We build arc welding cells and sell them through dealers, who install and repair them. We need our own six-axis welding robot arm, on a floor pedestal, with wire feeder and torch fitted.

1. Payload 6 kg, its centre up to 100 mm out from the tool flange and 80 mm aside. Reach 1,430 mm from the base axis to the wrist centre.
2. The arm also carries the wire feeder (240 × 150 × 230 mm, four M6 on 262 × 110 mm), electrically insulated and close to the torch. Allow 10 kg with its brackets, and a 50 N pull from its 28 mm supply conduit.
3. At least 150°/s on the three main axes and 250°/s on the wrist axes. The base turns at least 150° each way. Repeatability ±0.1 mm at the wrist.
4. Tool flange to ISO 9409-1-40-4-M6. It takes our air-cooled 350 A torch (24 mm shank) and shock sensor (62 mm flange, four M4 on 54 mm). A changed torch needs no reteaching.
5. The arm bolts to M16 threads on a 300 mm square, as on our existing frames. The pedestal puts that seat 450 to 600 mm above the floor and stays within 450 mm square. Any arm must fit any pedestal.
6. At most 250 kg complete, for the dealers' hoists.
7. Our cabinet has six 200 V drives for 3.85 kW of motors in all. Its cables end in size 10B connectors: 18 pins of 16 A, and 42 signal pins.
8. ISO 10218-1: the arm holds its pose when power fails, and the main axes cannot overrun. It keeps its position count through four weeks without power.
9. Spatter and grinding dust; 5 to 40 °C in use, stored down to −20 °C.
10. A dealer can change the forearm, and reset the zeros, with hand tools.
11. 400 a year. Works cost €7,500 for arm and pedestal, without feeder, torch, sensor and cabinet.

# The design

**What the stretched arm asks of the shoulder**

The reach is split into 130 mm from the base axis to the shoulder, 640 mm of upper arm and 660 mm of forearm. The flange lies 100 mm beyond the wrist centre. The worst static case is very nearly everything level and in line. With estimated masses of 28 kg for the upper arm, 15 kg for the elbow, 8 kg for the forearm and 2 kg for the wrist, J2 holds 9.81 × (6×1.5 + 2×1.33 + 8×1.08 + 15×0.66 + 10×0.64 + 28×0.3) = 441 N m.

A 1.5 kW motor of 5 N m through 121 to 1 at 80% gives 484 N m, and the reducer is rated at 600. On those estimates that holds without a balancer or a parallel link, both of which would add bearings and cost. It leaves only 43 N m, the weight of just under 7 kg at the elbow. So everything cast beyond J3 is aluminium.

**Cables decide the base and the wrist**

A motor standing on the J1 axis would be the simplest drive, but the harness then has to go round the outside, among spatter. I put the J1 motor 108 mm behind the axis. Its 23-tooth pinion drives an 85-tooth gear on a hollow reducer of 32.54 to 1, which makes 120 to 1. The harness rises through a steel tube in the middle. Its six leads form a 35 mm bundle in a 36 mm bush.

That bush is acetal. Cooled by 40 °C it shrinks about 0.15 mm more than the steel on 39 mm, and its press fit is only 0.06 mm. A barb in a groove therefore keeps it up in cold storage.

At the wrist, a hollow design would take the torch cable inside. It needs large hollow reducers on J5 and J6, which the cost aim does not allow. The wrist is solid and the torch cable arcs outside. With the torch on, the controller must then hold J5 between −50° and +110° and J6 to ±120°.

The feeder sits on the elbow. On the turret it would move less, but the torch cable would have to span two more joints. The forearm axis passes through the J3 axis, so the feeder stands low. The price is J3's forward travel: the fork would meet the turret just past 70°, so the range ends at 65°.

**Six drives against their loads**

| Axis | Needs, static | Gives, rated | Brake at the joint |
|---|---|---|---|
| J2 | 441 N m | 484 | 10 × 121 = 1,210 |
| J3 | about 105 | 167, the reducer's limit | 3.2 × 121 = 387 |
| J4 | 13.5 | 34 | 1.3 × 80 = 104 |
| J5 | 13.5 | 15 | 0.32 × 80 = 26 |
| J6 | 59 N × 0.08 m = 4.7 | 10 | 0.32 × 50 = 16 |

The J4 and J5 figures are 59 N at 0.215 m plus 0.8 N m for the wrist itself. J1 carries no weight on a level floor, and its 380 N m go into acceleration.

J1 to J3 use cycloidal reducers, whose own bearings carry the links. J4 to J6 use strain wave units, which are smaller and lighter. The gearing gives 175, 175, 185, 330, 360 and 600°/s, for which the motors turn at 3,500 to 5,000 rpm.

**A slim fork with its motors inside**

Both 100 W wrist motors are 100 mm long and lie across the fork, whose outer faces are 104 mm apart. A belt on each side runs to the J5 axis under a cover. One drives J5. The other turns a cross shaft and a pair of mitre gears for J6. Putting the motors on the wrist would save the belts but add their mass at the far end of J2's lever. Since the J6 belt hangs on the forearm, turning J5 also turns the J6 motor, and the controller takes that out.

**Iron up to the elbow, aluminium beyond**

At 400 a year, sand casting suits the large hollow pieces. Dies for pressure casting would have too few parts to pay for them, and weldments of these shapes need many plates and jigs. Castings get 1.5° of draft and 3 mm of machining stock.

The base is grey iron and the turret ductile iron. So is the upper arm, a closed tube with 6 mm walls, about 123 × 77 mm at the waist. J2's peak of 1,300 N m stresses a square-cornered tube of that size to 18 MPa, so stiffness governs. In aluminium, with 70 GPa against about 170, equal stiffness in the same outline needs at least 2.4 times the metal. That saves 8% of its mass at most.

Elbow, dome, neck, fork, side covers and wrist housing are A356. Most other round pieces are turned, sheet pieces are laser cut and a few blocks are milled. Both reducer seats of the upper arm are milled in one clamping, which keeps J2 and J3 parallel.

**Holding it to the floor, and stopping it**

With the arm upright, J2's peak torque also pushes about 1,300 × 45/41 = 1.4 kN sideways at the shoulder (45 kg m of mass moment, 41 kg m² of inertia). At the base's seat, 435 mm below, that makes about 1.9 kN m. At the floor it is 2.7 kN m, or, with the arm over a corner, 2,700/0.447 = 6.0 kN on one M16 anchor.

The pedestal is a 280 mm square tube with 8 mm walls between welded plates. Its top is faced after welding, at 530 mm.

Polyurethane pads on J1, J2 and J3 meet cast lugs 2° beyond the range. At J1 the peak of 1,100 N m alone puts 6.6 kN on a pad at 166 mm radius. At 175°/s the stretched arm, some 52 kg m², brings another 240 J, and even 15 mm of polyurethane squeezed flat makes that 240/0.015 = 16 kN. The steel stop block sits in a pocket, which takes the blow sideways; its screws only keep it from tipping.

**Leads that twist**

J1 twists 0.75 m of harness by 165°, or 220° a metre. J4 twists 0.7 m by 180°, or 257° a metre. I specify robot leads good for 360° a metre. At J3 the trunk leaves through a swivel and makes a free loop to the elbow. Grommets and glands are split, so the harness goes in with its plugs on.

Eighteen power pins serve six three-phase motors. Each motor takes six signal pins, and the shock sensor two, which makes 38 of 42. Two lithium cells behind the connector plate keep the turn counts.

**Built in units, repaired in units**

Base and turret are joined first and set on the pedestal. Then come the J1 motor, the J2 drive, the upper arm, the elbow as a bench-built unit, and the forearm as another. Eight M5 screws, reached from outside, hold the forearm to the J4 flange. Its leads part at plugs behind the dome.

A 6 mm key in paired notches sets the zeros of J1 to J4 and J6, and a 4 mm pin sets J5. Base, torch arm and torch each sit on two dowels, one in a hole and one in a slot, so exchanges return to the same place.

**Check against the brief**

1. Reach: met, 130 + 640 + 660 = 1,430 mm. Payload: static torque holds on J3 to J6, with J5 at 90% of rating. J2 isn't shown: the conduit brings it to 95%, on estimated masses. The parts must be weighed; if they need more than 484 N m, J2 gets a higher ratio, for which its speed has room.
2. Feeder: carried if J2's masses prove right. The 10 kg is in J2's sum. The conduit's 50 N adds about 50 × 0.33 = 17 N m, which leaves 26 of the 43 N m there. The feeder's plastic case, on 8 mm phenolic spacers, insulates it.
3. Speed: met by the gearing, at 175°/s or more and 330°/s or more. Base travel: met, ±165°. Repeatability: to be tested. The J1 gears' 0.2 mm of backlash alone is 0.2/85/32.54 × 1,430 = 0.10 mm of free play at the wrist, to which the reducers' play must be added.
4. Flange, torch and sensor: met, with four M6 on 40 mm, a 24 mm clamp and four M4 on 54 mm. Torch return: to be tested, once the buyer agrees to a pin hole and a slot in each torch's shank.
5. Seat: met, four bolts on 300 mm, 530 mm high, 400 mm square at the top plate. Exchange of arms: met by the dowels.
6. Mass: met, 222 kg estimated.
7. Cabinet: met. The motors add up to 3.85 kW, and no pin carries over 16 A.
8. Holding: met, every brake exceeds its load. Stops at full speed: not shown. Thicker pads, and the pocket and lugs that take their load, must be worked out for full speed on J1 to J3, with 240 J at J1, then tried. Four weeks of memory: to be tested.
9. Dust, spatter, cold and work at 40 °C: to be tested.
10. Zeros: met. Changing the forearm means drawing the wrist leads' plugs through a 23 mm tube: to be tested.
11. Cost: not costed, so the €7,500 is open until the parts are quoted. The solid wrist, sand castings, iron arm and lack of a balancer serve it.

Weak spots I accept are J3's short forward travel, and J5 and J6 limited by the outside cable. The thin margin at J2 stays open.

design.py (build123d, millimetres) builds the pieces and their assembly, and ends with product, the parts list, where each made piece names the folder of its shop programs. Its other words: bodies: what moves as one, the first standing still; joins: how the copies of a body hold; joints: a tree, each at 0 in the pose drawn; couples: gears, screws, belts and cables; cables: drawn only; order: each copy with the way it comes from, and how far; show: about six seconds of the product at work; stands: false if it is held, hung or bolted down; mounted: what a wall, door or bench holds; yearly: how many are made in a year; spec: the ratings, loads, sizes and flows of such a product; drives: what moves each axis; tools: tool points with their payload; unit: two parts of one bought reducer or screw. Part 1 of 5:

FILE: design.py
"""Six-axis arc welding robot, 6 kg, 1,430 mm reach, on its pedestal, with wire feeder and torch."""

import math
from bisect import bisect
from collections import namedtuple
from functools import cache
from itertools import accumulate
from types import SimpleNamespace as Sizes

from build123d import *


X, Y, Z = Vector(1, 0, 0), Vector(0, 1, 0), Vector(0, 0, 1)
PITCH = {3: 0.5, 4: 0.7, 5: 0.8, 6: 1, 8: 1.25, 10: 1.5, 12: 1.75, 16: 2}  # metric coarse threads
CLEAR = {3: 3.4, 4: 4.5, 5: 5.5, 6: 6.6, 8: 9, 10: 11, 16: 18}  # clearance holes
HEX_KEY = {3: 2.5, 4: 3, 5: 4, 6: 5, 8: 6, 10: 8, 16: 14}
HEAD = {3: 5.5, 4: 7, 5: 8.5, 6: 10, 8: 13, 10: 16, 16: 24}  # ISO 4762 heads
STOCK, DRAFT, CORE_PRINT = 3, 1.5, 25  # castings: machining stock; degrees; how far an open casting's core stands in the sand
LEAD_IN, PLAY = 0.5, 0.03  # chamfer of bores and spigots; what a spigot lacks of its bore
EDGE_BREAK, CAST_EDGE = 0.4, 1  # where a hand meets them: the chamfer of cut edges on pieces too large to tumble, the radius of cast ones
GASKET, GASKET_FITTED = 1, 0.85

# A pattern of holes that enter the plane z = 0 of "at"; sink: diameter and depth of a counterbore; over: metal that may stand above that plane; point: the drill's angle.
Holes = namedtuple("Holes", "at points d depth kind blind sink over pitch point", defaults=("drill", False, None, 1, None, 140))
# A stepped bore that enters the same way: (diameter, depth), with "fit" on a step that is H7 and has a lead-in; island: a boss that stays on its floor.
Bore = namedtuple("Bore", "at steps over island", defaults=(STOCK + 3, 0))
# A zero notch that enters the same way and runs outward along x. With a joint at zero, a 6 mm key slides into the notches of both its links
Notch = namedtuple("Notch", "at long depth", defaults=(22, 4))
NOTCH_W, NOTCH_R = 6, 2.5
# A short slot for a dowel of diameter d. It enters the same way and lies along x, toward the pilot or first dowel that centres the piece, so its dowel sets only the angle
Slot = namedtuple("Slot", "at d depth")
SLOT_TRAVEL = 1


def seat(origin, normal=Z, x_dir=None):
    return Plane(origin, x_dir=x_dir or (Y if abs(normal.X) > 0.99 else X), z_dir=normal).location


def polar(r, degrees):
    return r * math.cos(math.radians(degrees)), r * math.sin(math.radians(degrees))


def bolt_circle(d, n, start=None):
    return [polar(d / 2, (180 / n if start is None else start) + 360 * k / n) for k in range(n)]


def corners(x, y, at=(0, 0)):
    return [(at[0] + i * x, at[1] + j * y) for i, j in ((1, 1), (-1, 1), (-1, -1), (1, -1))]


def rounded_box(w, h, r, at=(0, 0)):
    return [(x, y, r) for x, y in corners(w / 2, h / 2, at)]


def stadium(run, r, at=0):
    return rounded_box(run + 2 * r, 2 * r, r, (at, 0))


FLIP = Rot(180, 0, 0)

# ---- Axes. In each link's frame x points forward, y to the robot's left and z up when all joints are at zero.
PEDESTAL_H, SHOULDER_X, SHOULDER_Z, UPPER_L, FORE_L, WRIST_L = 530, 130, 435, 640, 660, 100
POSE = dict(J1=25, J2=22, J3=1, J4=0, J5=67, J6=80)
RANGE = dict(J1=(-165, 165), J2=(-75, 135), J3=(-170, 65), J4=(-180, 180), J5=(-130, 130), J6=(-360, 360))
BASE = Pos(0, 0, PEDESTAL_H) * Rot(0, 0, 180)
TURRET = BASE * Rot(0, 0, POSE["J1"])
SHOULDER = TURRET * Pos(SHOULDER_X, 0, SHOULDER_Z) * Rot(0, POSE["J2"], 0)
ARM = SHOULDER * seat((0, 0, 0), -Y, Z)  # the upper arm's own frame: x along it, z outward on the J2 axis
ELBOW = SHOULDER * Pos(0, 0, UPPER_L) * Rot(0, POSE["J3"], 0)
FOREARM = ELBOW * Rot(POSE["J4"], 0, 0)
WRIST = FOREARM * Pos(FORE_L, 0, 0) * Rot(0, POSE["J5"], 0)
FLANGE = WRIST * seat((WRIST_L, 0, 0), X, Z) * Rot(0, 0, POSE["J6"])  # z out of the flange, x toward the torch, which is on top when J6 is at zero

# AC servos: frame, length, flange, pilot and its height, bolt circle, screw, shaft and its length, bearings
SERVO_110 = Sizes(frame=110, length=195, flange=12, pilot=95, pilot_h=5, pcd=130, screw=8, shaft=19, shaft_l=55, bearing=(25, 52, 15), kg=6.8)
SERVO_80 = Sizes(frame=80, length=140, flange=8, pilot=70, pilot_h=3, pcd=90, screw=6, shaft=19, shaft_l=35, bearing=(25, 47, 12), kg=3.2)
SERVO_60 = Sizes(frame=60, length=112, flange=7, pilot=50, pilot_h=3, pcd=70, screw=5, shaft=14, shaft_l=30, bearing=(17, 35, 10), kg=1.4)
SERVO_40 = Sizes(frame=40, length=100, flange=5, pilot=30, pilot_h=2.5, pcd=46, screw=4, shaft=8, shaft_l=25, bearing=(10, 22, 6), kg=0.6)
SEAL_J1, SEAL_INPUT, SEAL_WRIST = (45, 62, 8), (35, 52, 7), (8, 22, 5)  # lip seals: shaft, bore, width
KEY = Sizes(w=6, length=25, shaft_depth=3.5, hub_depth=2.8, from_end=15)  # DIN 6885 A for a 19 mm shaft
CASE_END, BRAKE_END, ENCODER_END, OUTLETS = 0.68, 0.88, 0.96, (0.55, 0.87)  # shares of a servo's length; outlets for power and encoder
INPUT_GEAR = Sizes(hub=SEAL_INPUT[0], start=7, d=20, past=28)  # keyed input of the J2 and J3 reducers
FLAT, END_SCREW = 0.5, 6  # flat for a set screw; thread in the end of a keyed shaft
PLUG = Sizes(thread=16, socket_h=10, d=22, reach=38, across=15, back=32)  # angled plugs of the 110 frame
PLUG_OUTLET = seat((0, 0, PLUG.reach - 12), X)
FLAT_PLUG_H = 6  # plugs of the smaller frames
# Reducers: the flange seats on z = 0, the body lies depth below it, the output face out_z above it
CYCLO_J1 = Sizes(od=222, flange=16, pcd=208, n=8, screw=8, body=182, depth=22, out_z=46, out_d=150, out_pcd=120, out_n=9, out_screw=10, dowel=8, bore=48, mouth_z=10, face_ring=100, ball=9, ratio=32.54)
CYCLO_J2 = Sizes(od=183, flange=16, pcd=169, n=16, screw=8, body=154, depth=24, out_z=46, out_d=130, out_pcd=104, out_n=9, out_screw=10, dowel=8, bore=22, mouth_z=20, face_ring=45, ball=7, ratio=121)
CYCLO_J3 = Sizes(od=145, flange=14, pcd=134, n=12, screw=6, body=122, depth=25, out_z=40, out_d=105, out_pcd=80, out_n=6, out_screw=10, dowel=8, bore=22, mouth_z=10, face_ring=45, ball=7, ratio=121)
WAVE_J4 = Sizes(od=115, flange=9, pcd=102, n=12, screw=4, body=90, depth=27.5, out_z=21, out_d=76, out_pcd=57, out_n=12, out_screw=4, dowel=4, bore=35, ratio=50)
CENTRE_SHAFT = Sizes(d=70, end=-38, collar=(38, 2, 7), pcd=59, n=6, screw=5)  # hollow input of the J1 reducer
WAVE_SHAFT = Sizes(d=42, end=-33.5, pcd=35.5, n=6, screw=3, bore=29)  # hollow input of the J4 reducer
FLAT_WAVE = Sizes(od=76, flange=7, pcd=68, n=8, screw=3, body=58, body_l=23, length=26, out_d=46, out_l=11, out_pcd=27, out_n=12, dowel=3, mouth=42, bore=13)  # z = 0 at its input end
WAVE_RINGS = Sizes(case=55, outer=35, inner=16)  # bores of the O-rings in its input face, and in its output face outside and inside the screws
J5_RATIO, J6_RATIO = 80, 50
HOLLOW_ROLLERS, FLAT_ROLLERS = (WAVE_J4.out_d / 2 + 0.25, 11, 3.5), (FLAT_WAVE.out_d / 2 + 0.25, 19, 2.5)  # crossed rollers: radius, height, half size
O_RING, O_GROOVE = 2.5, (3.4, 2)  # cord; width and depth of its groove
SPIGOT_RING_Z, MOTOR_RING = -5, 99  # where the O-ring lies on a reducer's spigot; bore of the one under the J1 motor
B686, B688, B698, B6810 = (6, 13, 5, 8.2), (8, 16, 5, 10.6), (8, 19, 6, 11.5), (50, 65, 7, 55)  # ball bearings: bore, outside, width, inner ring
# Hard stops: a dog with a polyurethane pad on each flank meets a cast lug face to face, just beyond each end of the range
STOP_MARGIN, PAD = 2, Sizes(t=17, back=2, screw=4, well=8)  # degrees; the pad's back, which its screws clamp, is steel
LONG_PAD, SHORT_PAD = Sizes(long=44, w=20, screws=[(-12, 0), (12, 0)]), Sizes(long=20, w=18, screws=[(0, 0)])
# radius and height of the pads' middle, the dog's thickness, and the degrees that it stands off its link's centre line
J1_STOP, J2_STOP, J3_STOP = Sizes(r=166, z=147, dog=20, pad=LONG_PAD), Sizes(r=135, z=71, dog=30, lead=14, pad=LONG_PAD), Sizes(r=100, z=84, dog=20, lead=8, pad=SHORT_PAD)
TRUNK_D = 19  # the arm's harness: twelve loose leads of 4 to 6 mm in a spatter sleeve
GLAND, GLAND_NUT = Sizes(thread=32, length=11, af=36, high=32, bore=TRUNK_D), Sizes(af=41, t=6)
SWIVEL = Sizes(**{**vars(GLAND), "bore": TRUNK_D + 1})
CONDUIT_D, CLIP = 28, Sizes(d=35, w=15, t=1, liner=2.8, screw=6, reach=26)  # the P-clip grips the harness in the base; the welding conduit slides in it
CLIP_AXIS = seat((0, CLIP.reach, CLIP.d / 2 + CLIP.liner), X)
VENT, USER_SOCKET = Sizes(thread=6, length=8, af=12, high=20, bore=2), Sizes(thread=16, length=8, af=20, high=24, bore=6)
GREASE_PLUG, WRIST_PLUG = Sizes(thread=10, length=8, key=5), Sizes(thread=6, length=6, key=3)
BELT = Sizes(pitch=3, w=6, back=0.8, land=0.38, tooth=1.05, groove=2.3)  # 3GT; its grooves are drawn half round
PULLEY = Sizes(hub_l=7, rim=1.2, face=7.3)
PULLEY_BELT_Z = PULLEY.hub_l + PULLEY.rim + PULLEY.face / 2
MITRE = Sizes(module=1.25, teeth=20, face=6, back=23, hub=20, hub_l=8, bore=8)
SET_SCREW = (4, 6)
EARTH = Sizes(screw=5, depth=9, terminal=1, lead=(18, 0, 2.6))  # each link that carries motor leads has an earth screw of its own


def case_holes(unit, at, depth, kind="tap", blind=True):
    return Holes(at, bolt_circle(unit.pcd, unit.n), unit.screw if kind == "tap" else CLEAR[unit.screw], depth, kind, blind)


def output_taps(unit):
    return Holes(Pos(0, 0, unit.out_z), bolt_circle(unit.out_pcd, unit.out_n), unit.out_screw, 2 * unit.out_screw, "tap", True)


def output_holes(unit, at, depth):
    return Holes(at, bolt_circle(unit.out_pcd, unit.out_n), CLEAR[unit.out_screw], depth)


def output_dowel(unit, at):
    return Holes(at, [(unit.out_pcd / 2, 0)], unit.dowel, unit.dowel + 1, "ream", True)


def output_slot(unit, at):
    return Slot(at * Pos(unit.out_pcd / 2, 0), unit.dowel, unit.dowel + 1)


def hole_and_slot(pair):
    """For two dowels: the first places the piece in its hole, the second turns it in a slot that points at the first."""
    (x0, y0), (x1, y1) = pair.points
    along = Rot(0, 0, math.degrees(math.atan2(y1 - y0, x1 - x0)) % 180)
    return Sizes(dowel=pair._replace(points=pair.points[:1]), second_dowel=Slot(pair.at * Pos(x1, y1) * along, pair.d, pair.depth))


def pad_taps(stop, dog):
    """In both flanks of a dog; "dog" is its middle, with x pointing away from the joint's axis."""
    return [Holes(dog * seat((0, way * stop.dog / 2, 0), way * Y), stop.pad.screws, PAD.screw, 7, "tap", True) for way in (1, -1)]


def stop_angles(joint):
    """Where a joint's pads touch, and the way it turns to get there."""
    return [(limit + way * STOP_MARGIN, way) for limit, way in zip(RANGE[joint], (-1, 1))]


def motor_taps(motor, at, depth):
    """The four threads in the face that a motor, placed at "at", bears on; blind, as grease lies behind them."""
    return Holes(at * FLIP, bolt_circle(motor.pcd, 4), motor.screw, depth, "tap", True)


def earth_tap(origin, normal, lead):
    """On a bare, machined face; the wire leaves along "lead"."""
    return Holes(seat(origin, normal, lead), [(0, 0)], EARTH.screw, EARTH.depth, "tap", True)


# ---- Pedestal
COLUMN = Sizes(side=280, wall=8, r=16)
FOOT_SIDE, TOP_SIDE, PLATE_T, PLATE_HOLE, PLATE_R = 360, 400, 20, 200, 15
TOP_T = 18  # the top is faced to this after welding
ANCHOR_HOLES = Holes(Pos(0, 0, PLATE_T), corners(158, 158), CLEAR[16], PLATE_T)

# ---- Base
BASE_SIDE, BASE_BOLTS, JACK_HOLES, FOOT_T, FOOT_PAD = 340, 300, 260, 20, 84
FEET = corners((BASE_SIDE - FOOT_PAD) / 2, (BASE_SIDE - FOOT_PAD) / 2)
BASE_RIM_Z, BASE_PLATE_Z, J1_OUTPUT_Z = 158, 99, 115
BASE_OUTSIDE = [(0, -STOCK), (158, -STOCK), (157, 22, 3), (140, 22, 6), (126, BASE_RIM_Z, 3), (117, BASE_RIM_Z, 2), (115, 119, 3), (0, 119)]
BASE_ROOM = [(0, -CORE_PRINT), (131, -CORE_PRINT), (132, -STOCK), (122, BASE_PLATE_Z + 4, 8), (82, BASE_PLATE_Z + 4, 4), (76, BASE_PLATE_Z - STOCK, 4), (0, BASE_PLATE_Z - STOCK)]
BOX = Sizes(rear=-210, front=-90, w=204, h=135, wall=11, ceiling=BASE_PLATE_Z + 4, r=8)
WINDOW = Sizes(w=152, h=90, r=11)
PANEL_AT = seat((BOX.rear, 0, 67), -X, -Y)  # the connector plate's face: x across, y up
PANEL = Sizes(w=186, h=118, t=5, r=6)
PANEL_SCREWS = [(i * 84, j * 51) for i in (-1, 1) for j in (-1, 0, 1)]
SOCKET = Sizes(w=43, h=93, flange=5, high=28, cut_w=35, cut_h=66, behind=18, screws=(16, 41.5), apart=108)  # heavy rectangular socket, size 10B
SOCKET_AT = [(-SOCKET.apart / 2, 0), (SOCKET.apart / 2, 0)]
BOARD_T, BOARD_HOLE, BOARD_SPACER = 1.6, 3.2, (6, 3.2, 5)
BATTERY_BOARD = Sizes(w=66, h=86, r=2, holes=corners(29, 39), sockets=[(x, y) for y in (28, -28) for x in (-15, -3, 9)], cells=(15, -15))
CELL_PEG = Sizes(d=2.64, x=23.24, y=6)  # of an AA holder
STOP_BLOCK = Sizes(w=96, foot=16, high=39, r=6, play=0.1, screw=8, screws=corners(11, 36))  # the J1 dog; its foot lies in a pocket in the box's roof, which takes the blow
STOP_BLOCK_AT = Pos(-J1_STOP.r, 0, BOX.h - STOP_BLOCK.foot)
STOP_FOOT, STOP_POCKET = (rounded_box(LONG_PAD.long + play, STOP_BLOCK.w + play, STOP_BLOCK.r) for play in (0, STOP_BLOCK.play))
STOP_BLOCK_HOLES = Holes(Pos(0, 0, STOP_BLOCK.foot), STOP_BLOCK.screws, CLEAR[STOP_BLOCK.screw], STOP_BLOCK.foot, sink=(14, 8.5))
STOP_BLOCK_TAPS = pad_taps(J1_STOP, Pos(0, 0, J1_STOP.z - STOP_BLOCK_AT.position.Z))
# J1's grease runs from the gear room through the reducer's windows into the base's plate, and out to a plug in its side
DRAIN = Sizes(angle=-80, r=44, z=107, d=8, mouth=131, rib=22)
DRAIN_LINE = Rot(0, 0, DRAIN.angle)
DRAIN_MOUTH = DRAIN_LINE * seat((DRAIN.mouth, 0, DRAIN.z), X)
J1_WINDOWS = Holes(Pos(0, 0, CYCLO_J1.out_z), bolt_circle(2 * DRAIN.r, 3, -DRAIN.angle), DRAIN.d, CYCLO_J1.out_z + CYCLO_J1.depth)
BASE_CLIP_AT = DRAIN_LINE * seat((112, 0, 86), -Z, -Y)
TUBE_D, TUBE_BORE, TUBE_COLLAR, TUBE_ENDS = SEAL_J1[0], 39, (56, 4), (95, 239)
J1_TUBE = [(TUBE_BORE / 2, TUBE_ENDS[0], -1), (TUBE_D / 2 + 0.02, TUBE_ENDS[0], -LEAD_IN), (TUBE_D / 2 + 0.02, J1_OUTPUT_Z - TUBE_COLLAR[1]), (TUBE_COLLAR[0] / 2, J1_OUTPUT_Z - TUBE_COLLAR[1], -LEAD_IN),
           (TUBE_COLLAR[0] / 2, J1_OUTPUT_Z, -LEAD_IN), (TUBE_D / 2, J1_OUTPUT_Z), (TUBE_D / 2, TUBE_ENDS[1], -1), (TUBE_BORE / 2, TUBE_ENDS[1], -1)]
GROMMET_T, GROMMET_SQUEEZE, GROMMET_SLIT = 10, 0.04, 0.6  # slit rubber discs that grip the leads
J1_LEADS = [(-11, 4, 9), (11, 4, 9), (-4.5, 12, 7), (4.5, 12, 7), (0, -8, TRUNK_D), (0, 4, 4)]  # place and diameter: power and signal of J1 and J2, the arm's trunk, earth
BUSH = Sizes(bore=36, d=48, collar=6, long=12, tight=0.06)  # lines the tube's lower mouth, where the leads turn
BARB = Sizes(d=39.7, z=9, land=0.5, nose=38.4, play=0.2, groove_d=40, groove_w=3)  # runs round the bush's end and snaps into a groove in the tube, so the bush stays up when cold
BARB_GROOVE_Z = TUBE_ENDS[0] + BARB.z - BARB.play
J1_BUSH = [(BUSH.bore / 2, -BUSH.collar, 4), (BUSH.d / 2, -BUSH.collar, -1), (BUSH.d / 2, 0), (BARB.d / 2, 0), (BARB.d / 2, BARB.z + BARB.land), (BARB.nose / 2, BUSH.long), (BUSH.bore / 2, BUSH.long, -LEAD_IN)]
BASE_CUTS = Sizes(
    underside=Bore(seat((0, 0, BASE_PLATE_Z), -Z), [(144, 0)]),
    earth=earth_tap((-38, 0, BASE_PLATE_Z), -Z, Y),
    seat=Bore(Pos(0, 0, 119), [(CYCLO_J1.out_d, 119 - J1_OUTPUT_Z, "fit"), (TUBE_COLLAR[0] + 1, 119 - J1_OUTPUT_Z + TUBE_COLLAR[1]), (TUBE_D, 119 - BASE_PLATE_Z + 1, "fit")]),
    output=output_holes(CYCLO_J1, Pos(0, 0, J1_OUTPUT_Z), J1_OUTPUT_Z - BASE_PLATE_Z),
    dowel=output_slot(CYCLO_J1, Pos(0, 0, J1_OUTPUT_Z)),
    feet=Holes(Pos(0, 0, FOOT_T + 2), corners(BASE_BOLTS / 2, BASE_BOLTS / 2), CLEAR[16], FOOT_T + 2, sink=(26, 2)),
    jacks=Holes(Pos(0, 0, FOOT_T + 2), corners(JACK_HOLES / 2, BASE_BOLTS / 2), 10, FOOT_T + 2, "tap"),
    stop=Holes(STOP_BLOCK_AT, STOP_BLOCK.screws, STOP_BLOCK.screw, STOP_BLOCK_AT.position.Z - BOX.ceiling, "tap"),
    sump=Holes(Pos(0, 0, J1_OUTPUT_Z), [polar(DRAIN.r, DRAIN.angle)], DRAIN.d - 1, J1_OUTPUT_Z - DRAIN.z, blind=True),
    drain_plug=Holes(DRAIN_MOUTH, [(0, 0)], GREASE_PLUG.thread, 10, "tap", True, pitch=1),
    drain=Holes(DRAIN_MOUTH, [(0, 0)], DRAIN.d, DRAIN.mouth - DRAIN.r + DRAIN.d / 2, blind=True, point=118),
    clip=Holes(BASE_CLIP_AT, [(0, 0)], CLIP.screw, 10, "tap", True),
    zero=Notch(Rot(0, 0, -90) * Pos(112, 0, BASE_RIM_Z), depth=6),
    panel=Holes(PANEL_AT, PANEL_SCREWS, 5, 16, "tap", True))
BASE_PINS = Holes(FLIP, corners(BASE_BOLTS / 2, 120)[::2], 10, 11, "ream", True)
BASE_DOWELS = hole_and_slot(BASE_PINS)  # any base goes onto any pedestal
PEDESTAL_CUTS = Sizes(bolts=Holes(Pos(0, 0, TOP_T), BASE_CUTS.feet.points, 16, TOP_T, "tap"), pins=BASE_PINS._replace(at=Pos(0, 0, TOP_T), points=[(x, -y) for x, y in BASE_PINS.points]))
PANEL_OUT = PANEL_AT * Pos(0, 0, GASKET_FITTED)
PANEL_TAPS = Sizes(
    sockets=Holes(Pos(0, 0, PANEL.t), [p for at in SOCKET_AT for p in corners(*SOCKET.screws, at)], 4, PANEL.t, "tap"),
    board=Holes(FLIP, BATTERY_BOARD.holes, 3, PANEL.t, "tap"))

# ---- J1 gears
GEAR_MODULE, PINION_TEETH, CENTRE_TEETH, BACKLASH = 2, 23, 85, 0.1
J1_MOTOR_X = -GEAR_MODULE * (PINION_TEETH + CENTRE_TEETH) / 2
PINION_R, CENTRE_R = GEAR_MODULE * (PINION_TEETH + 2) / 2, GEAR_MODULE * (CENTRE_TEETH + 2) / 2
PINION_FACE, PINION_L, PINION_HUB_R, CENTRE_FACE, CENTRE_WEB, CENTRE_PILOT = (10, 30), 50, 17, 16, 7, 3
PINION = [(SERVO_110.shaft / 2, 0, -LEAD_IN), (PINION_HUB_R, 0, -1), (PINION_HUB_R, PINION_FACE[0], 1), (PINION_R, PINION_FACE[0], -LEAD_IN), (PINION_R, PINION_FACE[1], -LEAD_IN), (PINION_HUB_R, PINION_FACE[1], 1),
          (PINION_HUB_R, PINION_L, -1), (SERVO_110.shaft / 2, PINION_L, -LEAD_IN)]
CENTRE_GEAR = [(CYCLO_J1.bore / 2, 0, -LEAD_IN), (CENTRE_SHAFT.d / 2, 0, 0.8), (CENTRE_SHAFT.d / 2, -CENTRE_PILOT, -LEAD_IN), (CENTRE_R, -CENTRE_PILOT, -LEAD_IN), (CENTRE_R, CENTRE_FACE - CENTRE_PILOT, -LEAD_IN),
               (74, CENTRE_FACE - CENTRE_PILOT), (68, CENTRE_WEB), (CYCLO_J1.bore / 2, CENTRE_WEB, -LEAD_IN)]
CENTRE_HOLES = Holes(Pos(0, 0, CENTRE_WEB), bolt_circle(CENTRE_SHAFT.pcd, CENTRE_SHAFT.n), CLEAR[CENTRE_SHAFT.screw], CENTRE_WEB)
END_WASHER, M4_WASHER, M6_WASHER, LOCK_WASHER = (25, 6.4, 3), (9, 4.3, 0.8), (12, 6.4, 1.6), (10, 5.3, 0.6)
COPPER_WASHER, SLOT_WASHER = (10, 6.2, 1), (10, 5.3, 1)

# ---- Turret; its heights count from the base's underside
DECK_Z, DECK_TOP, DECK_FLOOR, J1_SEAL_Z, LOBE_R = J1_OUTPUT_Z + CYCLO_J1.out_z, 240, 183, 234, 76
DECK_OUTSIDE = [(0, 150), (130, 150), (143, 224, 10), (44, 233, 5), (39, DECK_TOP - 2.5, 3), (0, DECK_TOP - 0.5)]
DECK_ROOM = [(0, 121), (88, 125), (88, DECK_FLOOR), (126, DECK_FLOOR, 5), (131, 214, 5), (40, 222), (0, 222)]
DECK_FACED_X, PINION_SUMP = 138, Sizes(r=21, z=171)  # the underside is faced as far as the stop lug; the pinion's screw turns in the sump
J1_LUG_BOSS = Sizes(w=44, side=[(110, DECK_Z + 1), (195, DECK_Z + 1, 2), (195, 178, 6), (136, 206), (110, 206)])
J1_LUG = [(143, BOX.h + 3, 2), (191, BOX.h + 3, 2), (191, 170), (143, 170)]  # a wedge that hangs from the boss
RING_NEAR, RING_FAR, CUP_R, J2_SEAT_Y, J2_WALL = 70, -78, 84, -42, 16
RING_OUTSIDE = [(0, RING_NEAR), (107, RING_NEAR, 10), (119, 30, 60), (120, 0), (119, -25, 60), (103, RING_FAR - STOCK), (0, RING_FAR - STOCK)]
RING_ROOM = [(0, 105), (CUP_R - 0.5, 105), (CUP_R + 1, RING_NEAR), (CUP_R, RING_NEAR - 1), (CUP_R, 58), (102, 48, 8), (108, 14, 20), (106, -28, 4), (95, -28, 4), (92, STOCK, 6), (18, STOCK), (18, -J2_WALL - STOCK), (74, -J2_WALL - STOCK),
             (74, J2_SEAT_Y - STOCK), (90, J2_SEAT_Y - STOCK), (90, RING_FAR - 5), (88, -115), (0, -115)]
# the neck between deck and ring: height, rear and front, far and near side, fullness, parting
TURRET_NECK = [(205, 42, 130, -76, 76, 2.6, 0), (232, 43, 139, -63, 63, 3, 0), (254, 44, 148, -57, 57, 3.5, 0), (280, 44, 162, -57, 55, 3.5, 0), (315, 40, 194, -58, 56, 3.5, 0), (350, 44, 214, -58, 54, 3.5, 0), (385, 50, 222, -54, 46, 3.5, 0)]
NECK_AXES = Plane((0, 0, 0), x_dir=Z, z_dir=Y)
NECK_WALL, NECK_POCKET = 12, Sizes(x=104, z=276, w=64, h=44, floor=0)  # the neck is hollow, and open on its far side
RING_METAL = [(0, 80), (97, 80), (97, -22), (116, -34, 6), (112, -90), (0, -90)]
J2_RIM_FACED, J2_LUG_H = 220, 81  # the stop lugs stand outside the faced rim
TURRET_OPEN_EDGE = 100  # edges of its machined faces that are longer than this lie open to the hand; the others are at notches and lugs
LOBE_OPEN_ARC = 290  # so do this many degrees of the J1 motor's seat; the rest lies between the motor and the hood
J1_GEAR = seat((0, 0, DECK_Z), -Z)
J1_MOTOR = seat((J1_MOTOR_X, 0, DECK_TOP), -Z, -X)
J2_GEAR = seat((SHOULDER_X, J2_SEAT_Y, SHOULDER_Z), -Y)
J2_MOTOR = seat((SHOULDER_X, 0, SHOULDER_Z), -Y, -Z)
RING_AXIS = seat((SHOULDER_X, 0, SHOULDER_Z), Y)
SEAL_DEPTH = SEAL_INPUT[2] + 0.3
J1_PORTS = [(-30, 72), (-30, -72)]  # the gear room is filled at one and vents at the other
HOOD = Sizes(t=12, seat=44, outline=[(29, -28, 27), (29, 28, 27), (-50, 28, 6), (-50, -28, 6)], screws=[(-42, -16), (-42, 16)])  # covers the J1 tube, and grips the leads to the turret in its grommet
HOOD_CUTS = Sizes(seat=Bore(Pos(0, 0, HOOD.t), [(HOOD.seat, GROMMET_T, "fit"), (TUBE_BORE, HOOD.t + 0.5)]), screws=Holes(Pos(0, 0, HOOD.t), HOOD.screws, CLEAR[5], HOOD.t))
TURRET_CUTS = Sizes(
    j1=Bore(J1_GEAR, [(CYCLO_J1.body, DECK_FLOOR - DECK_Z + 1, "fit"), (SEAL_J1[1] + 12, J1_SEAL_Z - SEAL_J1[2] - 1 - DECK_Z), (SEAL_J1[1], J1_SEAL_Z - DECK_Z, "fit"), (CYCLO_J1.bore, DECK_TOP + 3 - DECK_Z)]),
    j1_case=case_holes(CYCLO_J1, J1_GEAR, 16),
    j1_zero=Notch(J1_GEAR * Rot(0, 0, 90) * Pos(118, 0)),
    j1_motor=Bore(J1_MOTOR * FLIP, [(2 * LOBE_R + 2, 0), (SERVO_110.pilot, 8, "fit")]),
    j1_motor_taps=motor_taps(SERVO_110, J1_MOTOR, 15),
    earth=earth_tap((J1_MOTOR_X, -66, DECK_TOP), Z, X),
    j1_plugs=Holes(Pos(0, 0, 231), J1_PORTS, GREASE_PLUG.thread, 14, "tap", pitch=1),
    hood=Holes(Pos(0, 0, DECK_TOP), HOOD.screws, 5, 9, "tap", True),
    j2=Bore(seat((SHOULDER_X, RING_FAR, SHOULDER_Z), -Y), [(CYCLO_J2.od + 3, J2_SEAT_Y - RING_FAR), (CYCLO_J2.body, -J2_WALL - RING_FAR, "fit"), (SEAL_INPUT[1], SEAL_DEPTH - J2_WALL - RING_FAR, "fit"), (42, -RING_FAR)]),
    j2_case=case_holes(CYCLO_J2, J2_GEAR, 16),
    j2_zero=Notch(seat((SHOULDER_X + 89, RING_FAR, SHOULDER_Z), -Y)),
    j2_motor=Bore(J2_MOTOR * FLIP, [(2 * CUP_R - 12, 0), (SERVO_110.pilot, SERVO_110.pilot_h + 1, "fit")]),
    j2_motor_taps=motor_taps(SERVO_110, J2_MOTOR, 10),
    j2_plugs=Holes(RING_AXIS, bolt_circle(132, 2, 0), GREASE_PLUG.thread, J2_WALL, "tap", pitch=1))

# ---- Upper arm, in its own frame: y toward its back, z outward
ARM_MID, ARM_WALL = 115, 6
UPPER_ARM = [(0, -84, 84, 88, 150, (3, 6), ARM_MID), (78, -80, 80, 87, 158, (3, 6), ARM_MID), (135, -75, 61, 88, 165, (3.2, 6), ARM_MID), (205, -70, 53, 92, 170, (3.5, 5), ARM_MID), (280, -68, 55, 95, 172, (3.5, 5), ARM_MID),
             (350, -66, 62, 96, 173, (3.5, 5), ARM_MID), (430, -67, 70, 97, 172, (3.5, 5), ARM_MID), (510, -70, 76, 97, 169, (3.5, 5), ARM_MID), (580, -71, 75, 96, 164, (3.5, 5), ARM_MID), (UPPER_L, -68, 70, 97, 162, (3.5, 5), ARM_MID)]
J2_OUT = -J2_SEAT_Y + CYCLO_J2.out_z
J3_SEAT_Y = -58
J3_OUT = -J3_SEAT_Y + CYCLO_J3.out_z
HUB_PLATE, COVER_R, COVER_T, COVER_PCD, OPENING = 16, 77, 4, 140, 126
HUB_RECESS, GATE_X = (32, 5), -95  # the grease drain lies in a recess; the gate leaves a flat on the shoulder hub
HUBS = [Sizes(x=0, unit=CYCLO_J2, r=96, blend=8, inner=81, output=J2_OUT, outer=160, stop=J2_STOP, dog=-J2_STOP.lead, zero=-90),
        Sizes(x=UPPER_L, unit=CYCLO_J3, r=82, blend=0, inner=92, output=J3_OUT, outer=170, stop=J3_STOP, dog=180 - J3_STOP.lead, zero=90)]
DOGS = [Pos(h.x, 0, h.stop.z) * Rot(0, 0, h.dog) * Pos(h.stop.r, 0) for h in HUBS]
DOG_FLANK, DOG_BACKING = 2, Sizes(reach=14, z=107)  # the flanks are milled this far past the pads; the wall behind each dog is thickened
DOG_TAPS = [holes for h, dog in zip(HUBS, DOGS) for holes in pad_taps(h.stop, dog)]
COVER_SCREWS = bolt_circle(COVER_PCD, 6)
ARM_CUTS = [Sizes(
    pilot=Bore(seat((h.x, 0, h.inner), -Z), [(h.unit.out_d, h.output - h.inner, "fit")]),
    output=output_holes(h.unit, seat((h.x, 0, h.output), -Z), HUB_PLATE),
    dowel=output_slot(h.unit, seat((h.x, 0, h.output), -Z)),
    zero=Notch(Pos(h.x, 0, h.inner) * Rot(0, 0, h.zero) * Pos(h.r - 14, 0) * FLIP),
    opening=Bore(Pos(h.x, 0, h.outer), [(OPENING, 16), (h.unit.out_pcd + 19, h.outer - h.output - HUB_PLATE)], island=HUB_RECESS[0] + 10),
    drain=Holes(Pos(h.x, 0, h.output + HUB_PLATE + STOCK), [(0, 0)], GREASE_PLUG.thread, HUB_PLATE + STOCK - HUB_RECESS[1], "tap", pitch=1),
    cover=Holes(Pos(h.x, 0, h.outer), COVER_SCREWS, 5, 16, "tap")) for h in HUBS]
ARM_EARTH = earth_tap((-33, 0, J2_OUT + HUB_PLATE), Z, Y)
COVER_TAP = Holes(Pos(0, 0, COVER_T), [(0, 0)], GLAND.thread, COVER_T, "tap", pitch=1.5)
CLIP_AT = Pos(330, 0, 176)
CLIP_TAP = Holes(CLIP_AT, [(0, 0)], CLIP.screw, 11, "tap")

# ---- J4 belt
J4_TEETH, J4_BELT, J4_MOTOR_X, J4_MOTOR_Z, J4_HUB_Z = (30, 48), 92, 60, 75, 10.5


def pitch_r(teeth):
    return teeth * BELT.pitch / (2 * math.pi)


def belt_centres(teeth, belt):
    r1, r2 = map(pitch_r, teeth)
    c = belt * BELT.pitch / 2
    for _ in range(20):
        a = math.asin((r1 - r2) / c)
        c = (belt * BELT.pitch - r1 * (math.pi + 2 * a) - r2 * (math.pi - 2 * a)) / (2 * math.cos(a))
    return c


J4_MOTOR_Y = math.sqrt(belt_centres(J4_TEETH, J4_BELT) ** 2 - J4_MOTOR_Z**2)
J4_PULLEY_R, J4_PULLEY_L = pitch_r(J4_TEETH[1]) - BELT.land, 10
J4_PULLEY = [(WAVE_SHAFT.bore / 2, 0, -0.3), (WAVE_SHAFT.d / 2, 0), (WAVE_SHAFT.d / 2, -2, -0.3), (J4_PULLEY_R + 2.5, -2, -0.3), (J4_PULLEY_R + 2.5, 0.5), (J4_PULLEY_R, 0.5), (J4_PULLEY_R, J4_PULLEY_L), (WAVE_SHAFT.bore / 2, J4_PULLEY_L, -0.3)]
J4_GROOVES = Holes(Pos(0, 0, J4_PULLEY_L), bolt_circle(2 * J4_PULLEY_R, J4_TEETH[1], 0), BELT.groove, J4_PULLEY_L - 0.5, blind=True)
J4_PULLEY_HOLES = Holes(Pos(0, 0, J4_PULLEY_L), bolt_circle(WAVE_SHAFT.pcd, WAVE_SHAFT.n), CLEAR[WAVE_SHAFT.screw], J4_PULLEY_L)

# ---- Elbow
BARREL_NEAR, BARREL_FAR, J3_MOTOR_Y, J3_WALL, J4_SEAT_X, ELBOW_FRONT, ELBOW_TOP, POST_Z = 105, -88, -15, 16, 122, 149, 110, 78
BARREL_OUTSIDE = [(0, BARREL_NEAR + STOCK), (103, BARREL_NEAR + STOCK), (106, 0), (104, -38, 30), (86, -70, 10), (85, BARREL_FAR - STOCK), (0, BARREL_FAR - STOCK)]
BARREL_ROOM = [(0, 140), (84, 140), (86, BARREL_NEAR + 5), (86, 92), (97, 84, 8), (99, 0), (97, -36, 6), (84, -48, 3), (60, -48), (60, -20), (0, -20)]
J3_CUP = [(0, J3_MOTOR_Y + STOCK), (61, J3_MOTOR_Y + STOCK, 4), (70, -26, 4), (71, -34), (79, -41), (80, -65), (0, -65)]  # walls the J3 reducer's seat off from the motors' room and the snout's
J3_ROOM = [(0, 0), (18, 0), (18, J3_MOTOR_Y - J3_WALL - STOCK), (58, J3_MOTOR_Y - J3_WALL - STOCK), (58, J3_SEAT_Y - STOCK), (70, J3_SEAT_Y - STOCK), (70, BARREL_FAR - 5), (68, -120), (0, -120)]
SNOUT_OUTSIDE = [(0, 55), (76, 55), (76, 108, 40), (65, 140, 20), (64.5, ELBOW_FRONT + 6), (0, ELBOW_FRONT + 6)]
SNOUT_ROOM = [(0, 50), (62, 50), (62, 98, 6), (42, 106), (42, J4_SEAT_X + STOCK), (55, J4_SEAT_X + STOCK), (55, 185), (0, 187)]
HATCH_OUTSIDE = [(-70, 0), (-68, -56, 8), (107, -56, 8), (109, 0), (108, 52, 10), (80, 74, 14), (-68, 74, 8)]
HATCH_ROOM = [(-56, 0), (-54, -43, 6), (92, -43, 6), (94, 0), (93, 46, 8), (73, 62, 8), (-54, 62, 6)]
HATCH_SCREWS = [(-60, -49), (98, -49), (-60, 67), (90, 58)]
LID_SCREWS = corners(30, 58.5, (10, 9))
J3_RIM_FACED, J3_LUG_H = 180, STOCK - BARREL_FAR  # the stop lugs stand outside the faced rim
POST = Sizes(x=125, long=24, w=56, screws=[(0, -18), (0, 18)], r=4)
POST_PAD = [(100, 30), (POST.x + 16, 30), (POST.x + 16, POST_Z + STOCK, 3), (100, POST_Z + STOCK)]
DOME_SCREWS, DOME_SEAT = bolt_circle(190, 6, 33), 8
DOME_OUTSIDE = [(0, -STOCK), (103, -STOCK), (102, 24, 28), (44, 44, 150), (0, 44)]
DOME_ROOM = [(0, -CORE_PRINT), (87, -CORE_PRINT), (88, -STOCK), (86, 22, 20), (42, 39, 140), (0, 39)]
DOME_HOLES = Holes(Pos(0, 0, 30), DOME_SCREWS, CLEAR[4], 30, sink=(8, 30 - DOME_SEAT))
DOME_GASKET = (205, 176)
J3_GEAR = seat((0, J3_SEAT_Y, 0), -Y)
J3_MOTOR = seat((0, J3_MOTOR_Y, 0), -Y, -X)
J4_GEAR = seat((J4_SEAT_X, 0, 0), X)
J4_MOTOR = seat((J4_MOTOR_X, J4_MOTOR_Y, J4_MOTOR_Z), X, -Y)
BARREL_AXIS, DOME_FACE = seat((0, 0, 0), Y), seat((0, BARREL_NEAR, 0), Y)
VENT_AT = Rot(0, 64, 0) * seat((104, 80, 0), X)
USER_SOCKET_AT = Rot(0, 187, 0) * seat((104.2, 70, 0), X)
GLAND_AT = seat((76, -56, 88), -Y)
# The J4 motor's plate has a leg that slides up and down on a seat in the casting, against a shoulder. A jack screw under the leg stands on a ledge and tensions the belt
J4_PLATE = Sizes(w=62, t=16, r=3, seat_y=46, leg=12, foot_z=-16, screws=(20, -4), take_up=6)
J4_LUG = Sizes(low=-40, top=30, ledge=-27, r=6, plan=[(59, 34, 3), (90, 34, 3), (92, 43), (108, 46), (100, 68), (81, 68), (79, J4_PLATE.seat_y + STOCK, 2), (59, J4_PLATE.seat_y + STOCK)],
               ledge_plan=[(59, 40), (85, 40), (85, 60), (59, 60, 2)])
J4_SEAT = rounded_box(36, J4_LUG.top + 8 - J4_LUG.ledge, J4_LUG.r, (J4_MOTOR_X + J4_PLATE.t - 18, -(J4_LUG.top + 8 + J4_LUG.ledge) / 2))  # as milled, seen from the dome
JACK = Sizes(screw=4, length=16, af=7, head=2.8, inset=5)  # ISO 4017
ELBOW_CUTS = Sizes(
    j3=Bore(seat((0, BARREL_FAR, 0), -Y), [(CYCLO_J3.od + 2, J3_SEAT_Y - BARREL_FAR), (CYCLO_J3.body, J3_MOTOR_Y - J3_WALL - BARREL_FAR, "fit"), (SEAL_INPUT[1], J3_MOTOR_Y - J3_WALL + SEAL_DEPTH - BARREL_FAR, "fit"), (42, J3_MOTOR_Y - BARREL_FAR)]),
    j3_case=case_holes(CYCLO_J3, J3_GEAR, 13),
    j3_zero=Notch(seat((-70, BARREL_FAR, 0), -Y, -X)),
    j3_motor=Bore(J3_MOTOR * FLIP, [(114, 0), (SERVO_80.pilot, SERVO_80.pilot_h + 1, "fit")]),
    j3_motor_taps=motor_taps(SERVO_80, J3_MOTOR, 10),
    earth=earth_tap((0, J3_MOTOR_Y, -49), Y, -X),
    j3_plugs=Holes(J3_GEAR * Pos(0, 0, J3_SEAT_Y - J3_MOTOR_Y + J3_WALL), bolt_circle(102, 2, 0), GREASE_PLUG.thread, J3_WALL, "tap", pitch=1),
    dome=Holes(DOME_FACE, DOME_SCREWS, 4, 8.5, "tap", True),
    j4=Bore(seat((ELBOW_FRONT, 0, 0), X), [(WAVE_J4.od + 2, ELBOW_FRONT - J4_SEAT_X), (WAVE_J4.body, ELBOW_FRONT - J4_SEAT_X + WAVE_J4.depth + 1, "fit")]),
    j4_case=case_holes(WAVE_J4, J4_GEAR, 9),
    j4_zero=Notch(seat((ELBOW_FRONT, 0, -52), X, -Z)),
    j4_plate=Holes(BARREL_AXIS * Pos(J4_MOTOR_X + J4_PLATE.t / 2, 0, J4_PLATE.seat_y), [(0, -z) for z in J4_PLATE.screws], 5, 12, "tap"),
    lid=Holes(Pos(0, 0, ELBOW_TOP), LID_SCREWS, 4, 9, "tap", True),
    hatch=Holes(Pos(0, 0, ELBOW_TOP), HATCH_SCREWS, 6, 14, "tap", True),
    post=Holes(Pos(POST.x, 0, POST_Z), POST.screws, 6, 12, "tap", True),
    gland_seat=Bore(GLAND_AT, [(44, 0)], 12),
    gland=Holes(GLAND_AT, [(0, 0)], GLAND.thread, 19, "tap", pitch=1.5),
    vent=Holes(VENT_AT, [(0, 0)], VENT.thread, 12, "tap"),
    user_socket=Holes(USER_SOCKET_AT, [(0, 0)], USER_SOCKET.thread, 10, "tap", pitch=1.5))
LID_T, LID_SPACER = 4, (12, 6.4, 8)  # the shelf stands on the lid, so that lies metal on metal, in liquid sealant
J4_PLATE_AT = seat((J4_MOTOR_X, 0, 0), X)  # z along the J4 axis, y up
J4_LEG_Y = J4_PLATE.seat_y + J4_PLATE.leg
J4_PLATE_OUTLINE = [(J4_LEG_Y, J4_MOTOR_Z + J4_PLATE.w / 2, J4_PLATE.r), *rounded_box(J4_PLATE.w, J4_PLATE.w, J4_PLATE.r, (J4_MOTOR_Y, J4_MOTOR_Z))[1:3], (J4_PLATE.seat_y, J4_MOTOR_Z - J4_PLATE.w / 2, 8),
                    (J4_PLATE.seat_y, J4_PLATE.foot_z, -1), (J4_LEG_Y, J4_PLATE.foot_z, -1)]
J4_PLATE_SLOTS = [seat((J4_LEG_Y, z, J4_PLATE.t / 2), X) for z in J4_PLATE.screws]
J4_PLATE_CUTS = Sizes(
    pilot=Bore(Pos(J4_MOTOR_Y, J4_MOTOR_Z) * FLIP, [(SERVO_60.pilot, J4_PLATE.t + 1, "fit")]),
    motor=Holes(Pos(J4_MOTOR_Y, J4_MOTOR_Z) * FLIP, bolt_circle(SERVO_60.pcd, 4), SERVO_60.screw, 10, "tap", True),
    jack=Holes(seat((J4_LEG_Y - J4_PLATE.leg / 2, J4_PLATE.foot_z, JACK.inset), -Y), [(0, 0)], JACK.screw, 12, "tap", True))

# ---- Wire feeder and what carries it
SHELF_Z, SHELF_T = ELBOW_TOP + LID_T + LID_SPACER[2], 6
SHELF = [(156, -75, 10), (156, 75, 10), (-150, 75, 10), (-200, 30, 20), (-292, 30, 6), (-292, -30, 6), (-200, -30, 20), (-150, -75, 10)]
SHELF_HOLES = [*HATCH_SCREWS, *((POST.x + x, y) for x, y in POST.screws)]
INSULATOR = (20, 6.4, 8)
FEEDER = Sizes(long=240, w=150, h=230, x=-3, wall=3, passage=10, bevel=20, ear=22, ear_t=4, ear_y=55, torch_z=128, boot=112, coupling=90, leads=(126, 94, 54), fittings=((14, 36), (12, 24), (22, 46)), knob=(-72, 108), gas=(-34, 94, 24))
FEEDER_Z = SHELF_Z + SHELF_T + INSULATOR[2]
FEEDER_SCREWS = corners(FEEDER.long / 2 + FEEDER.ear / 2, FEEDER.ear_y)
HOSE_ARM = Sizes(t=6, r=6, y=22, foot=46, front=-226, rear=-290)
HOSE_WEB = [(HOSE_ARM.rear, 15), (-462, 56, 5), (-436, 126, 8), (-372, 140, 8), (-338, 92, 8), (-330, 52, 10), (-262, 42, 20), (HOSE_ARM.front, 22)]  # heights above the shelf
HOSE_CLAMP = Sizes(w=59, long=30, high=21, screws=40, bore=CONDUIT_D, x=-396, z=100, lean=-12)  # DIN 3015 pipe clamp
HOSE_CLAMP_AT = Pos(HOSE_CLAMP.x, HOSE_ARM.y, HOSE_CLAMP.z) * Rot(0, HOSE_CLAMP.lean, 0) * seat((0, 0, 0), -Y)
HOSE_CLAMP_TAPS = Holes(HOSE_CLAMP_AT, [(0, -HOSE_CLAMP.screws / 2), (0, HOSE_CLAMP.screws / 2)], 6, HOSE_ARM.t, "tap")
HOSE_ARM_SCREWS = [(HOSE_ARM.front - 12, -6), (HOSE_ARM.rear + 12, -6)]
SHELF_TAPS = Sizes(feeder=Holes(Pos(FEEDER.x, 0, SHELF_T), FEEDER_SCREWS, 6, SHELF_T, "tap"), hose_arm=Holes(Pos(0, 0, SHELF_T), HOSE_ARM_SCREWS, 6, SHELF_T, "tap"))

# ---- J4 flange and forearm neck, along their own z from the J4 output face. Together they make the collar; the whole forearm comes off there, by screws that are reached from outside.
NECK_X, FORK_X, NECK_SPIGOT, NECK_D, COLLAR_D, NECK_PLATE, NECK_BORE = J4_SEAT_X + WAVE_J4.out_z, 340, (90, 5), 95, 128, 10, 68
NECK_L, NECK_AT = FORK_X - NECK_X, seat((NECK_X, 0, 0), X)
NECK_END, NECK_SEAM = NECK_L + NECK_SPIGOT[1], 0.5  # the spigot's end bears on the fork, all round the screws; the rim stays clear
COLLAR = Sizes(rear=ELBOW_FRONT + 2 - NECK_X, joint=17, front=25, hub=102, pilot=(78, 3), play=0.08, pcd=112, n=8, screw=5, dowel=4)
NECK_OUTSIDE = [(0, COLLAR.joint - 6), (COLLAR_D / 2, COLLAR.joint - 6), (COLLAR_D / 2 - 0.5, COLLAR.front + 2, 3), (NECK_D / 2, COLLAR.front + STOCK, 3), (NECK_D / 2, NECK_L + 10), (0, NECK_L + 10)]
NECK_ROOM = [(0, -21), (36, -20), (36, 30, 10), (41.5, 46, 10), (41.5, NECK_L - 28, 6), (31, NECK_L - 16), (31, NECK_L + 44), (0, NECK_L + 45)]
J4_TUBE_D, J4_TUBE_BORE, J4_TUBE_COLLAR, NECK_RECESS, SKIRT = 27, 23, (45, 3), (44, 2), (86, 3)
J4_FLANGE = [(J4_TUBE_D / 2, NECK_PLATE), (J4_TUBE_D / 2, NECK_RECESS[1]), (NECK_RECESS[0] / 2, NECK_RECESS[1]), (NECK_RECESS[0] / 2, 0), (WAVE_J4.out_d / 2, 0), (WAVE_J4.out_d / 2, -SKIRT[1], -LEAD_IN), (SKIRT[0] / 2, -SKIRT[1], -LEAD_IN),
             (SKIRT[0] / 2, COLLAR.rear, 2), (COLLAR_D / 2, COLLAR.rear, -LEAD_IN), (COLLAR_D / 2, COLLAR.joint, -0.3), ((COLLAR.pilot[0] - COLLAR.play) / 2, COLLAR.joint), ((COLLAR.pilot[0] - COLLAR.play) / 2, COLLAR.joint + COLLAR.pilot[1], -LEAD_IN),
             (NECK_BORE / 2, COLLAR.joint + COLLAR.pilot[1], -LEAD_IN), (NECK_BORE / 2, NECK_PLATE, 1)]
NECK_REAR = [(NECK_BORE / 2, COLLAR.joint + COLLAR.pilot[1] + 1), (COLLAR.pilot[0] / 2, COLLAR.joint + COLLAR.pilot[1] + 1), (COLLAR.pilot[0] / 2, COLLAR.joint, -LEAD_IN), (COLLAR_D / 2 + 2, COLLAR.joint)]  # as turned
NECK_FRONT = [(0, NECK_L - 30), (NECK_BORE / 2 - 1, NECK_L - 30), (NECK_BORE / 2 - 1, NECK_END, -LEAD_IN), ((NECK_SPIGOT[0] - PLAY) / 2, NECK_END, -LEAD_IN), ((NECK_SPIGOT[0] - PLAY) / 2, NECK_L - NECK_SEAM), (NECK_D / 2 + 2, NECK_L - NECK_SEAM)]
NECK_REAR_CUT = [*NECK_REAR, (COLLAR_D / 2 + 2, 0), (NECK_BORE / 2, 0)]
NECK_FRONT_CUT = [*NECK_FRONT, (NECK_D / 2 + 2, NECK_L + 14), (0, NECK_L + 14)]
COLLAR_CUT = [(COLLAR.hub / 2, COLLAR.front), (COLLAR_D / 2 + 2, COLLAR.front), (COLLAR_D / 2 + 2, COLLAR.front + 4), (COLLAR.hub / 2, COLLAR.front + 4)]  # the screws' seat
FORK_SCREWS = [polar(39.5, middle + off) for middle in (90, 270) for off in (-45, -22.5, 22.5, 45)]  # driven on the bench, from between the cheeks

J4_FLANGE_CUTS = Sizes(
    output=output_holes(WAVE_J4, FLIP, NECK_PLATE), dowel=output_dowel(WAVE_J4, FLIP),
    tube=Holes(seat((0, 0, NECK_RECESS[1]), -Z), bolt_circle(36, 2), 3, NECK_PLATE - NECK_RECESS[1], "tap"),
    zero=Notch(seat((0, -52, COLLAR.rear), -Z, -Y), depth=3),
    neck=case_holes(COLLAR, Pos(0, 0, COLLAR.joint), COLLAR.joint - COLLAR.rear, blind=False),
    neck_dowel=Holes(Pos(0, 0, COLLAR.joint), [(COLLAR.pcd / 2, 0)], COLLAR.dowel, 5, "ream", True))
NECK_CUTS = Sizes(
    collar=case_holes(COLLAR, seat((0, 0, COLLAR.joint), -Z), COLLAR.front - COLLAR.joint, "drill", False),
    dowel=J4_FLANGE_CUTS.neck_dowel._replace(at=seat((0, 0, COLLAR.joint), -Z), depth=4.5),
    fork=Holes(Pos(0, 0, NECK_END), FORK_SCREWS, 5, 13, "tap", True),
    fork_dowel=Holes(Pos(0, 0, NECK_END), [(39, 0)], COLLAR.dowel, 5, "ream", True))
J4_LEADS = [(3.5, 4, 5), (-3.5, 4, 5), (5.5, -2.5, 4), (-5.5, -2.5, 4), (0, -6, 4)]  # power and signal of J5 and J6, earth; they twist between the neck's grommet and the elbow's gland
NECK_GROMMET_Z = NECK_END - 1 - GROMMET_T
J4_TUBE_END, J4_TUBE_TOP, J4_TUBE_R = -71, NECK_PLATE + J4_TUBE_COLLAR[1], J4_TUBE_D / 2 - 0.05
J4_TUBE = [(J4_TUBE_BORE / 2, J4_TUBE_END, -LEAD_IN), (J4_TUBE_R, J4_TUBE_END, -LEAD_IN), (J4_TUBE_R, NECK_PLATE), (J4_TUBE_COLLAR[0] / 2, NECK_PLATE), (J4_TUBE_COLLAR[0] / 2, J4_TUBE_TOP, -LEAD_IN), (J4_TUBE_BORE / 2, J4_TUBE_TOP, -1)]
J4_TUBE_HOLES = Holes(Pos(0, 0, J4_TUBE_TOP), J4_FLANGE_CUTS.tube.points, CLEAR[3], J4_TUBE_COLLAR[1])

# ---- Fork and its covers
FORK_R, FORK_REAR, FORK_SIDE, FORK_GAP, CROTCH_X, FORK_FLOOR = 50, 400, 52, 43, 548, 358
FORK_BOSS_R, CHEEK_BOSS = 50, (42.5, 33.5)
HUMP = Sizes(x=453, long=152, top=62, w=84, wall=8)
FORK_ROOM = Sizes(h=82, r=24, rear_r=44.5, bore=30, mouth=74, lip=5)
FORK_WINDOW = Sizes(x=450, long=132, h=48, r=6)
WRIST_TEETH, J5_BELT, J6_BELT = (24, 24), 188, 140
J5_MOTOR = seat((FORE_L - belt_centres(WRIST_TEETH, J5_BELT), FORK_SIDE, 0), Y, X)
J6_MOTOR = seat((FORE_L - belt_centres(WRIST_TEETH, J6_BELT), -FORK_SIDE, 0), -Y, -X)
MOTOR_PLATE = Sizes(w=62, h=72, t=4, r=5, screws=corners(22, 30), take_up=4)
MOTOR_PLATE_TAPS = Holes(FLIP, bolt_circle(SERVO_40.pcd, 4), SERVO_40.screw, MOTOR_PLATE.t, "tap")
WRIST_SEAL_Y = 60  # the air side of the two shaft seals
PULLEY_Y = WRIST_SEAL_Y + 0.5
SIDE_COVER = Sizes(h=31, wall=4, roof=3.5, edge=5, seat=22, boss=6.5)
SIDE_X, SIDE_RUN, SIDE_SCREW_R = (FORK_REAR + FORE_L) / 2, FORE_L - FORK_REAR, 44.5
SIDE_SCREWS = [*((x, j * SIDE_SCREW_R) for x in range(-95, 86, 60) for j in (-1, 1)), *((i * (SIDE_RUN / 2 + polar(SIDE_SCREW_R, 40)[0]), j * polar(SIDE_SCREW_R, 40)[1]) for i in (-1, 1) for j in (-1, 1))]
SIDES = [seat((SIDE_X, FORK_SIDE, 0), Y), seat((SIDE_X, -FORK_SIDE, 0), -Y)]
SIDE_HOLES = Holes(Pos(0, 0, SIDE_COVER.h), SIDE_SCREWS, CLEAR[4], SIDE_COVER.h, sink=(8, SIDE_COVER.h - SIDE_COVER.seat))
SIDE_GASKET = (stadium(SIDE_RUN, FORK_R), stadium(SIDE_RUN, FORK_R - 9))
J5_GEAR_Y = 49
RETAINER = Sizes(od=75, bore=61, t=2, ear=7.6, screws=bolt_circle(73, 4, 0))
RETAINER_HOLES = Holes(Pos(0, 0, RETAINER.t), RETAINER.screws, CLEAR[3], RETAINER.t)
FORK_PLATE = Sizes(w=84, h=100, t=4, r=4, screws=corners(30, 44))
FORK_PLATE_AT = seat((CROTCH_X, 0, 0), X)
NEAR_CHEEK, FAR_CHEEK = seat((FORE_L, FORK_SIDE, 0), Y), seat((FORE_L, -FORK_SIDE, 0), -Y)
J5_SEAT_DEPTH = FORK_SIDE - J5_GEAR_Y + FLAT_WAVE.flange
J5_ZERO = Sizes(at=[polar(43.5, 20)], d=4)  # with J5 at zero and the near cover off, a pin goes through the cheek into the wrist
FORK_CUTS = Sizes(
    j5=Bore(NEAR_CHEEK, [(FLAT_WAVE.od + 1, J5_SEAT_DEPTH), (FLAT_WAVE.body, 20, "fit")]),
    j5_case=case_holes(FLAT_WAVE, NEAR_CHEEK * Pos(0, 0, -J5_SEAT_DEPTH), FORK_SIDE - J5_SEAT_DEPTH - CHEEK_BOSS[1], blind=False),
    zero=Holes(NEAR_CHEEK, J5_ZERO.at, J5_ZERO.d, FORK_SIDE - CHEEK_BOSS[1], "ream"),
    support=Bore(FAR_CHEEK, [(B6810[1], B6810[2], "fit"), (RETAINER.bore, 20)]),
    retainer=Holes(FAR_CHEEK, RETAINER.screws, 3, 7, "tap", True),
    near_cover=Holes(SIDES[0], SIDE_SCREWS, 4, 10.5, "tap", True), far_cover=Holes(SIDES[1], SIDE_SCREWS, 4, 10.5, "tap", True),
    j5_plate=Holes(J5_MOTOR, MOTOR_PLATE.screws, 4, 21, "tap"), j6_plate=Holes(J6_MOTOR, MOTOR_PLATE.screws, 4, 21, "tap"),
    neck=Bore(seat((FORK_X, 0, 0), -X), [(NECK_SPIGOT[0], NECK_SPIGOT[1], "fit")]),
    neck_screws=Holes(seat((FORK_X + NECK_SPIGOT[1], 0, 0), -X), FORK_SCREWS, CLEAR[5], FORK_FLOOR - FORK_X - NECK_SPIGOT[1]),
    neck_dowel=NECK_CUTS.fork_dowel._replace(at=seat((FORK_X + NECK_SPIGOT[1], 0, 0), -X)),
    earth=earth_tap((475, FORK_SIDE, -32), Y, Z - X),
    plate=Holes(FORK_PLATE_AT, FORK_PLATE.screws, 4, 9, "tap", True))

# ---- J5 input, along z from the wrist centre
J5_GEAR = seat((0, J5_GEAR_Y, 0), -Y)
NEAR, FAR, AHEAD = seat((0, 0, 0), Y), seat((0, 0, 0), -Y), seat((0, 0, 0), X)
SHAFT_D, SHAFT_END, PRESS, NOSE_PRESS, SLIP = 8, FORK_SIDE + SERVO_40.shaft_l, 0.009, 0.008, 0.01  # inner rings are pressed on their shafts; outer rings and wave generators slide into place
JOURNAL_R, CAP_SEAT_R, CARTRIDGE_SEAT_R = (SHAFT_D + PRESS) / 2, (B688[1] + SLIP) / 2, (B698[1] + SLIP) / 2
GENERATOR_HUB, SHAFT_CLIP = (1, 12), Sizes(t=0.8, groove=7.6, w=0.9)  # the hub's ends, from its unit's input face; DIN 471 circlip behind it
SEAL_SEAT = [(SEAL_WRIST[1] / 2, WRIST_SEAL_Y, -LEAD_IN), (SEAL_WRIST[1] / 2, WRIST_SEAL_Y - SEAL_WRIST[2])]
J5_OUTPUT_Y = J5_GEAR_Y - FLAT_WAVE.length
NOSE_BEARING_Z, CAP_BEARING_Z, CAP_T, CAP_HUB_R = J5_OUTPUT_Y, J5_GEAR_Y, 3, 22  # the wave generator's thrust goes through the shaft to these bearings, which the wrist housing and the cap back
J5_COLLAR_Z, J5_CLIP_Z = (J5_GEAR_Y - z for z in GENERATOR_HUB)
J5_SHAFT = [(0, NOSE_BEARING_Z), (B686[0] / 2 + NOSE_PRESS / 2, NOSE_BEARING_Z, -0.3), (B686[0] / 2 + NOSE_PRESS / 2, NOSE_BEARING_Z + B686[2]), (JOURNAL_R, NOSE_BEARING_Z + B686[2], -0.3), (JOURNAL_R, J5_COLLAR_Z), (5.2, J5_COLLAR_Z),
            (5.2, CAP_BEARING_Z), (JOURNAL_R, CAP_BEARING_Z), (JOURNAL_R, SHAFT_END, -LEAD_IN), (0, SHAFT_END)]
PULLEY_FLAT = (PULLEY_Y + 1, SHAFT_END)
J5_FLATS = [(NOSE_BEARING_Z + B686[2], J5_COLLAR_Z - 0.5), PULLEY_FLAT]
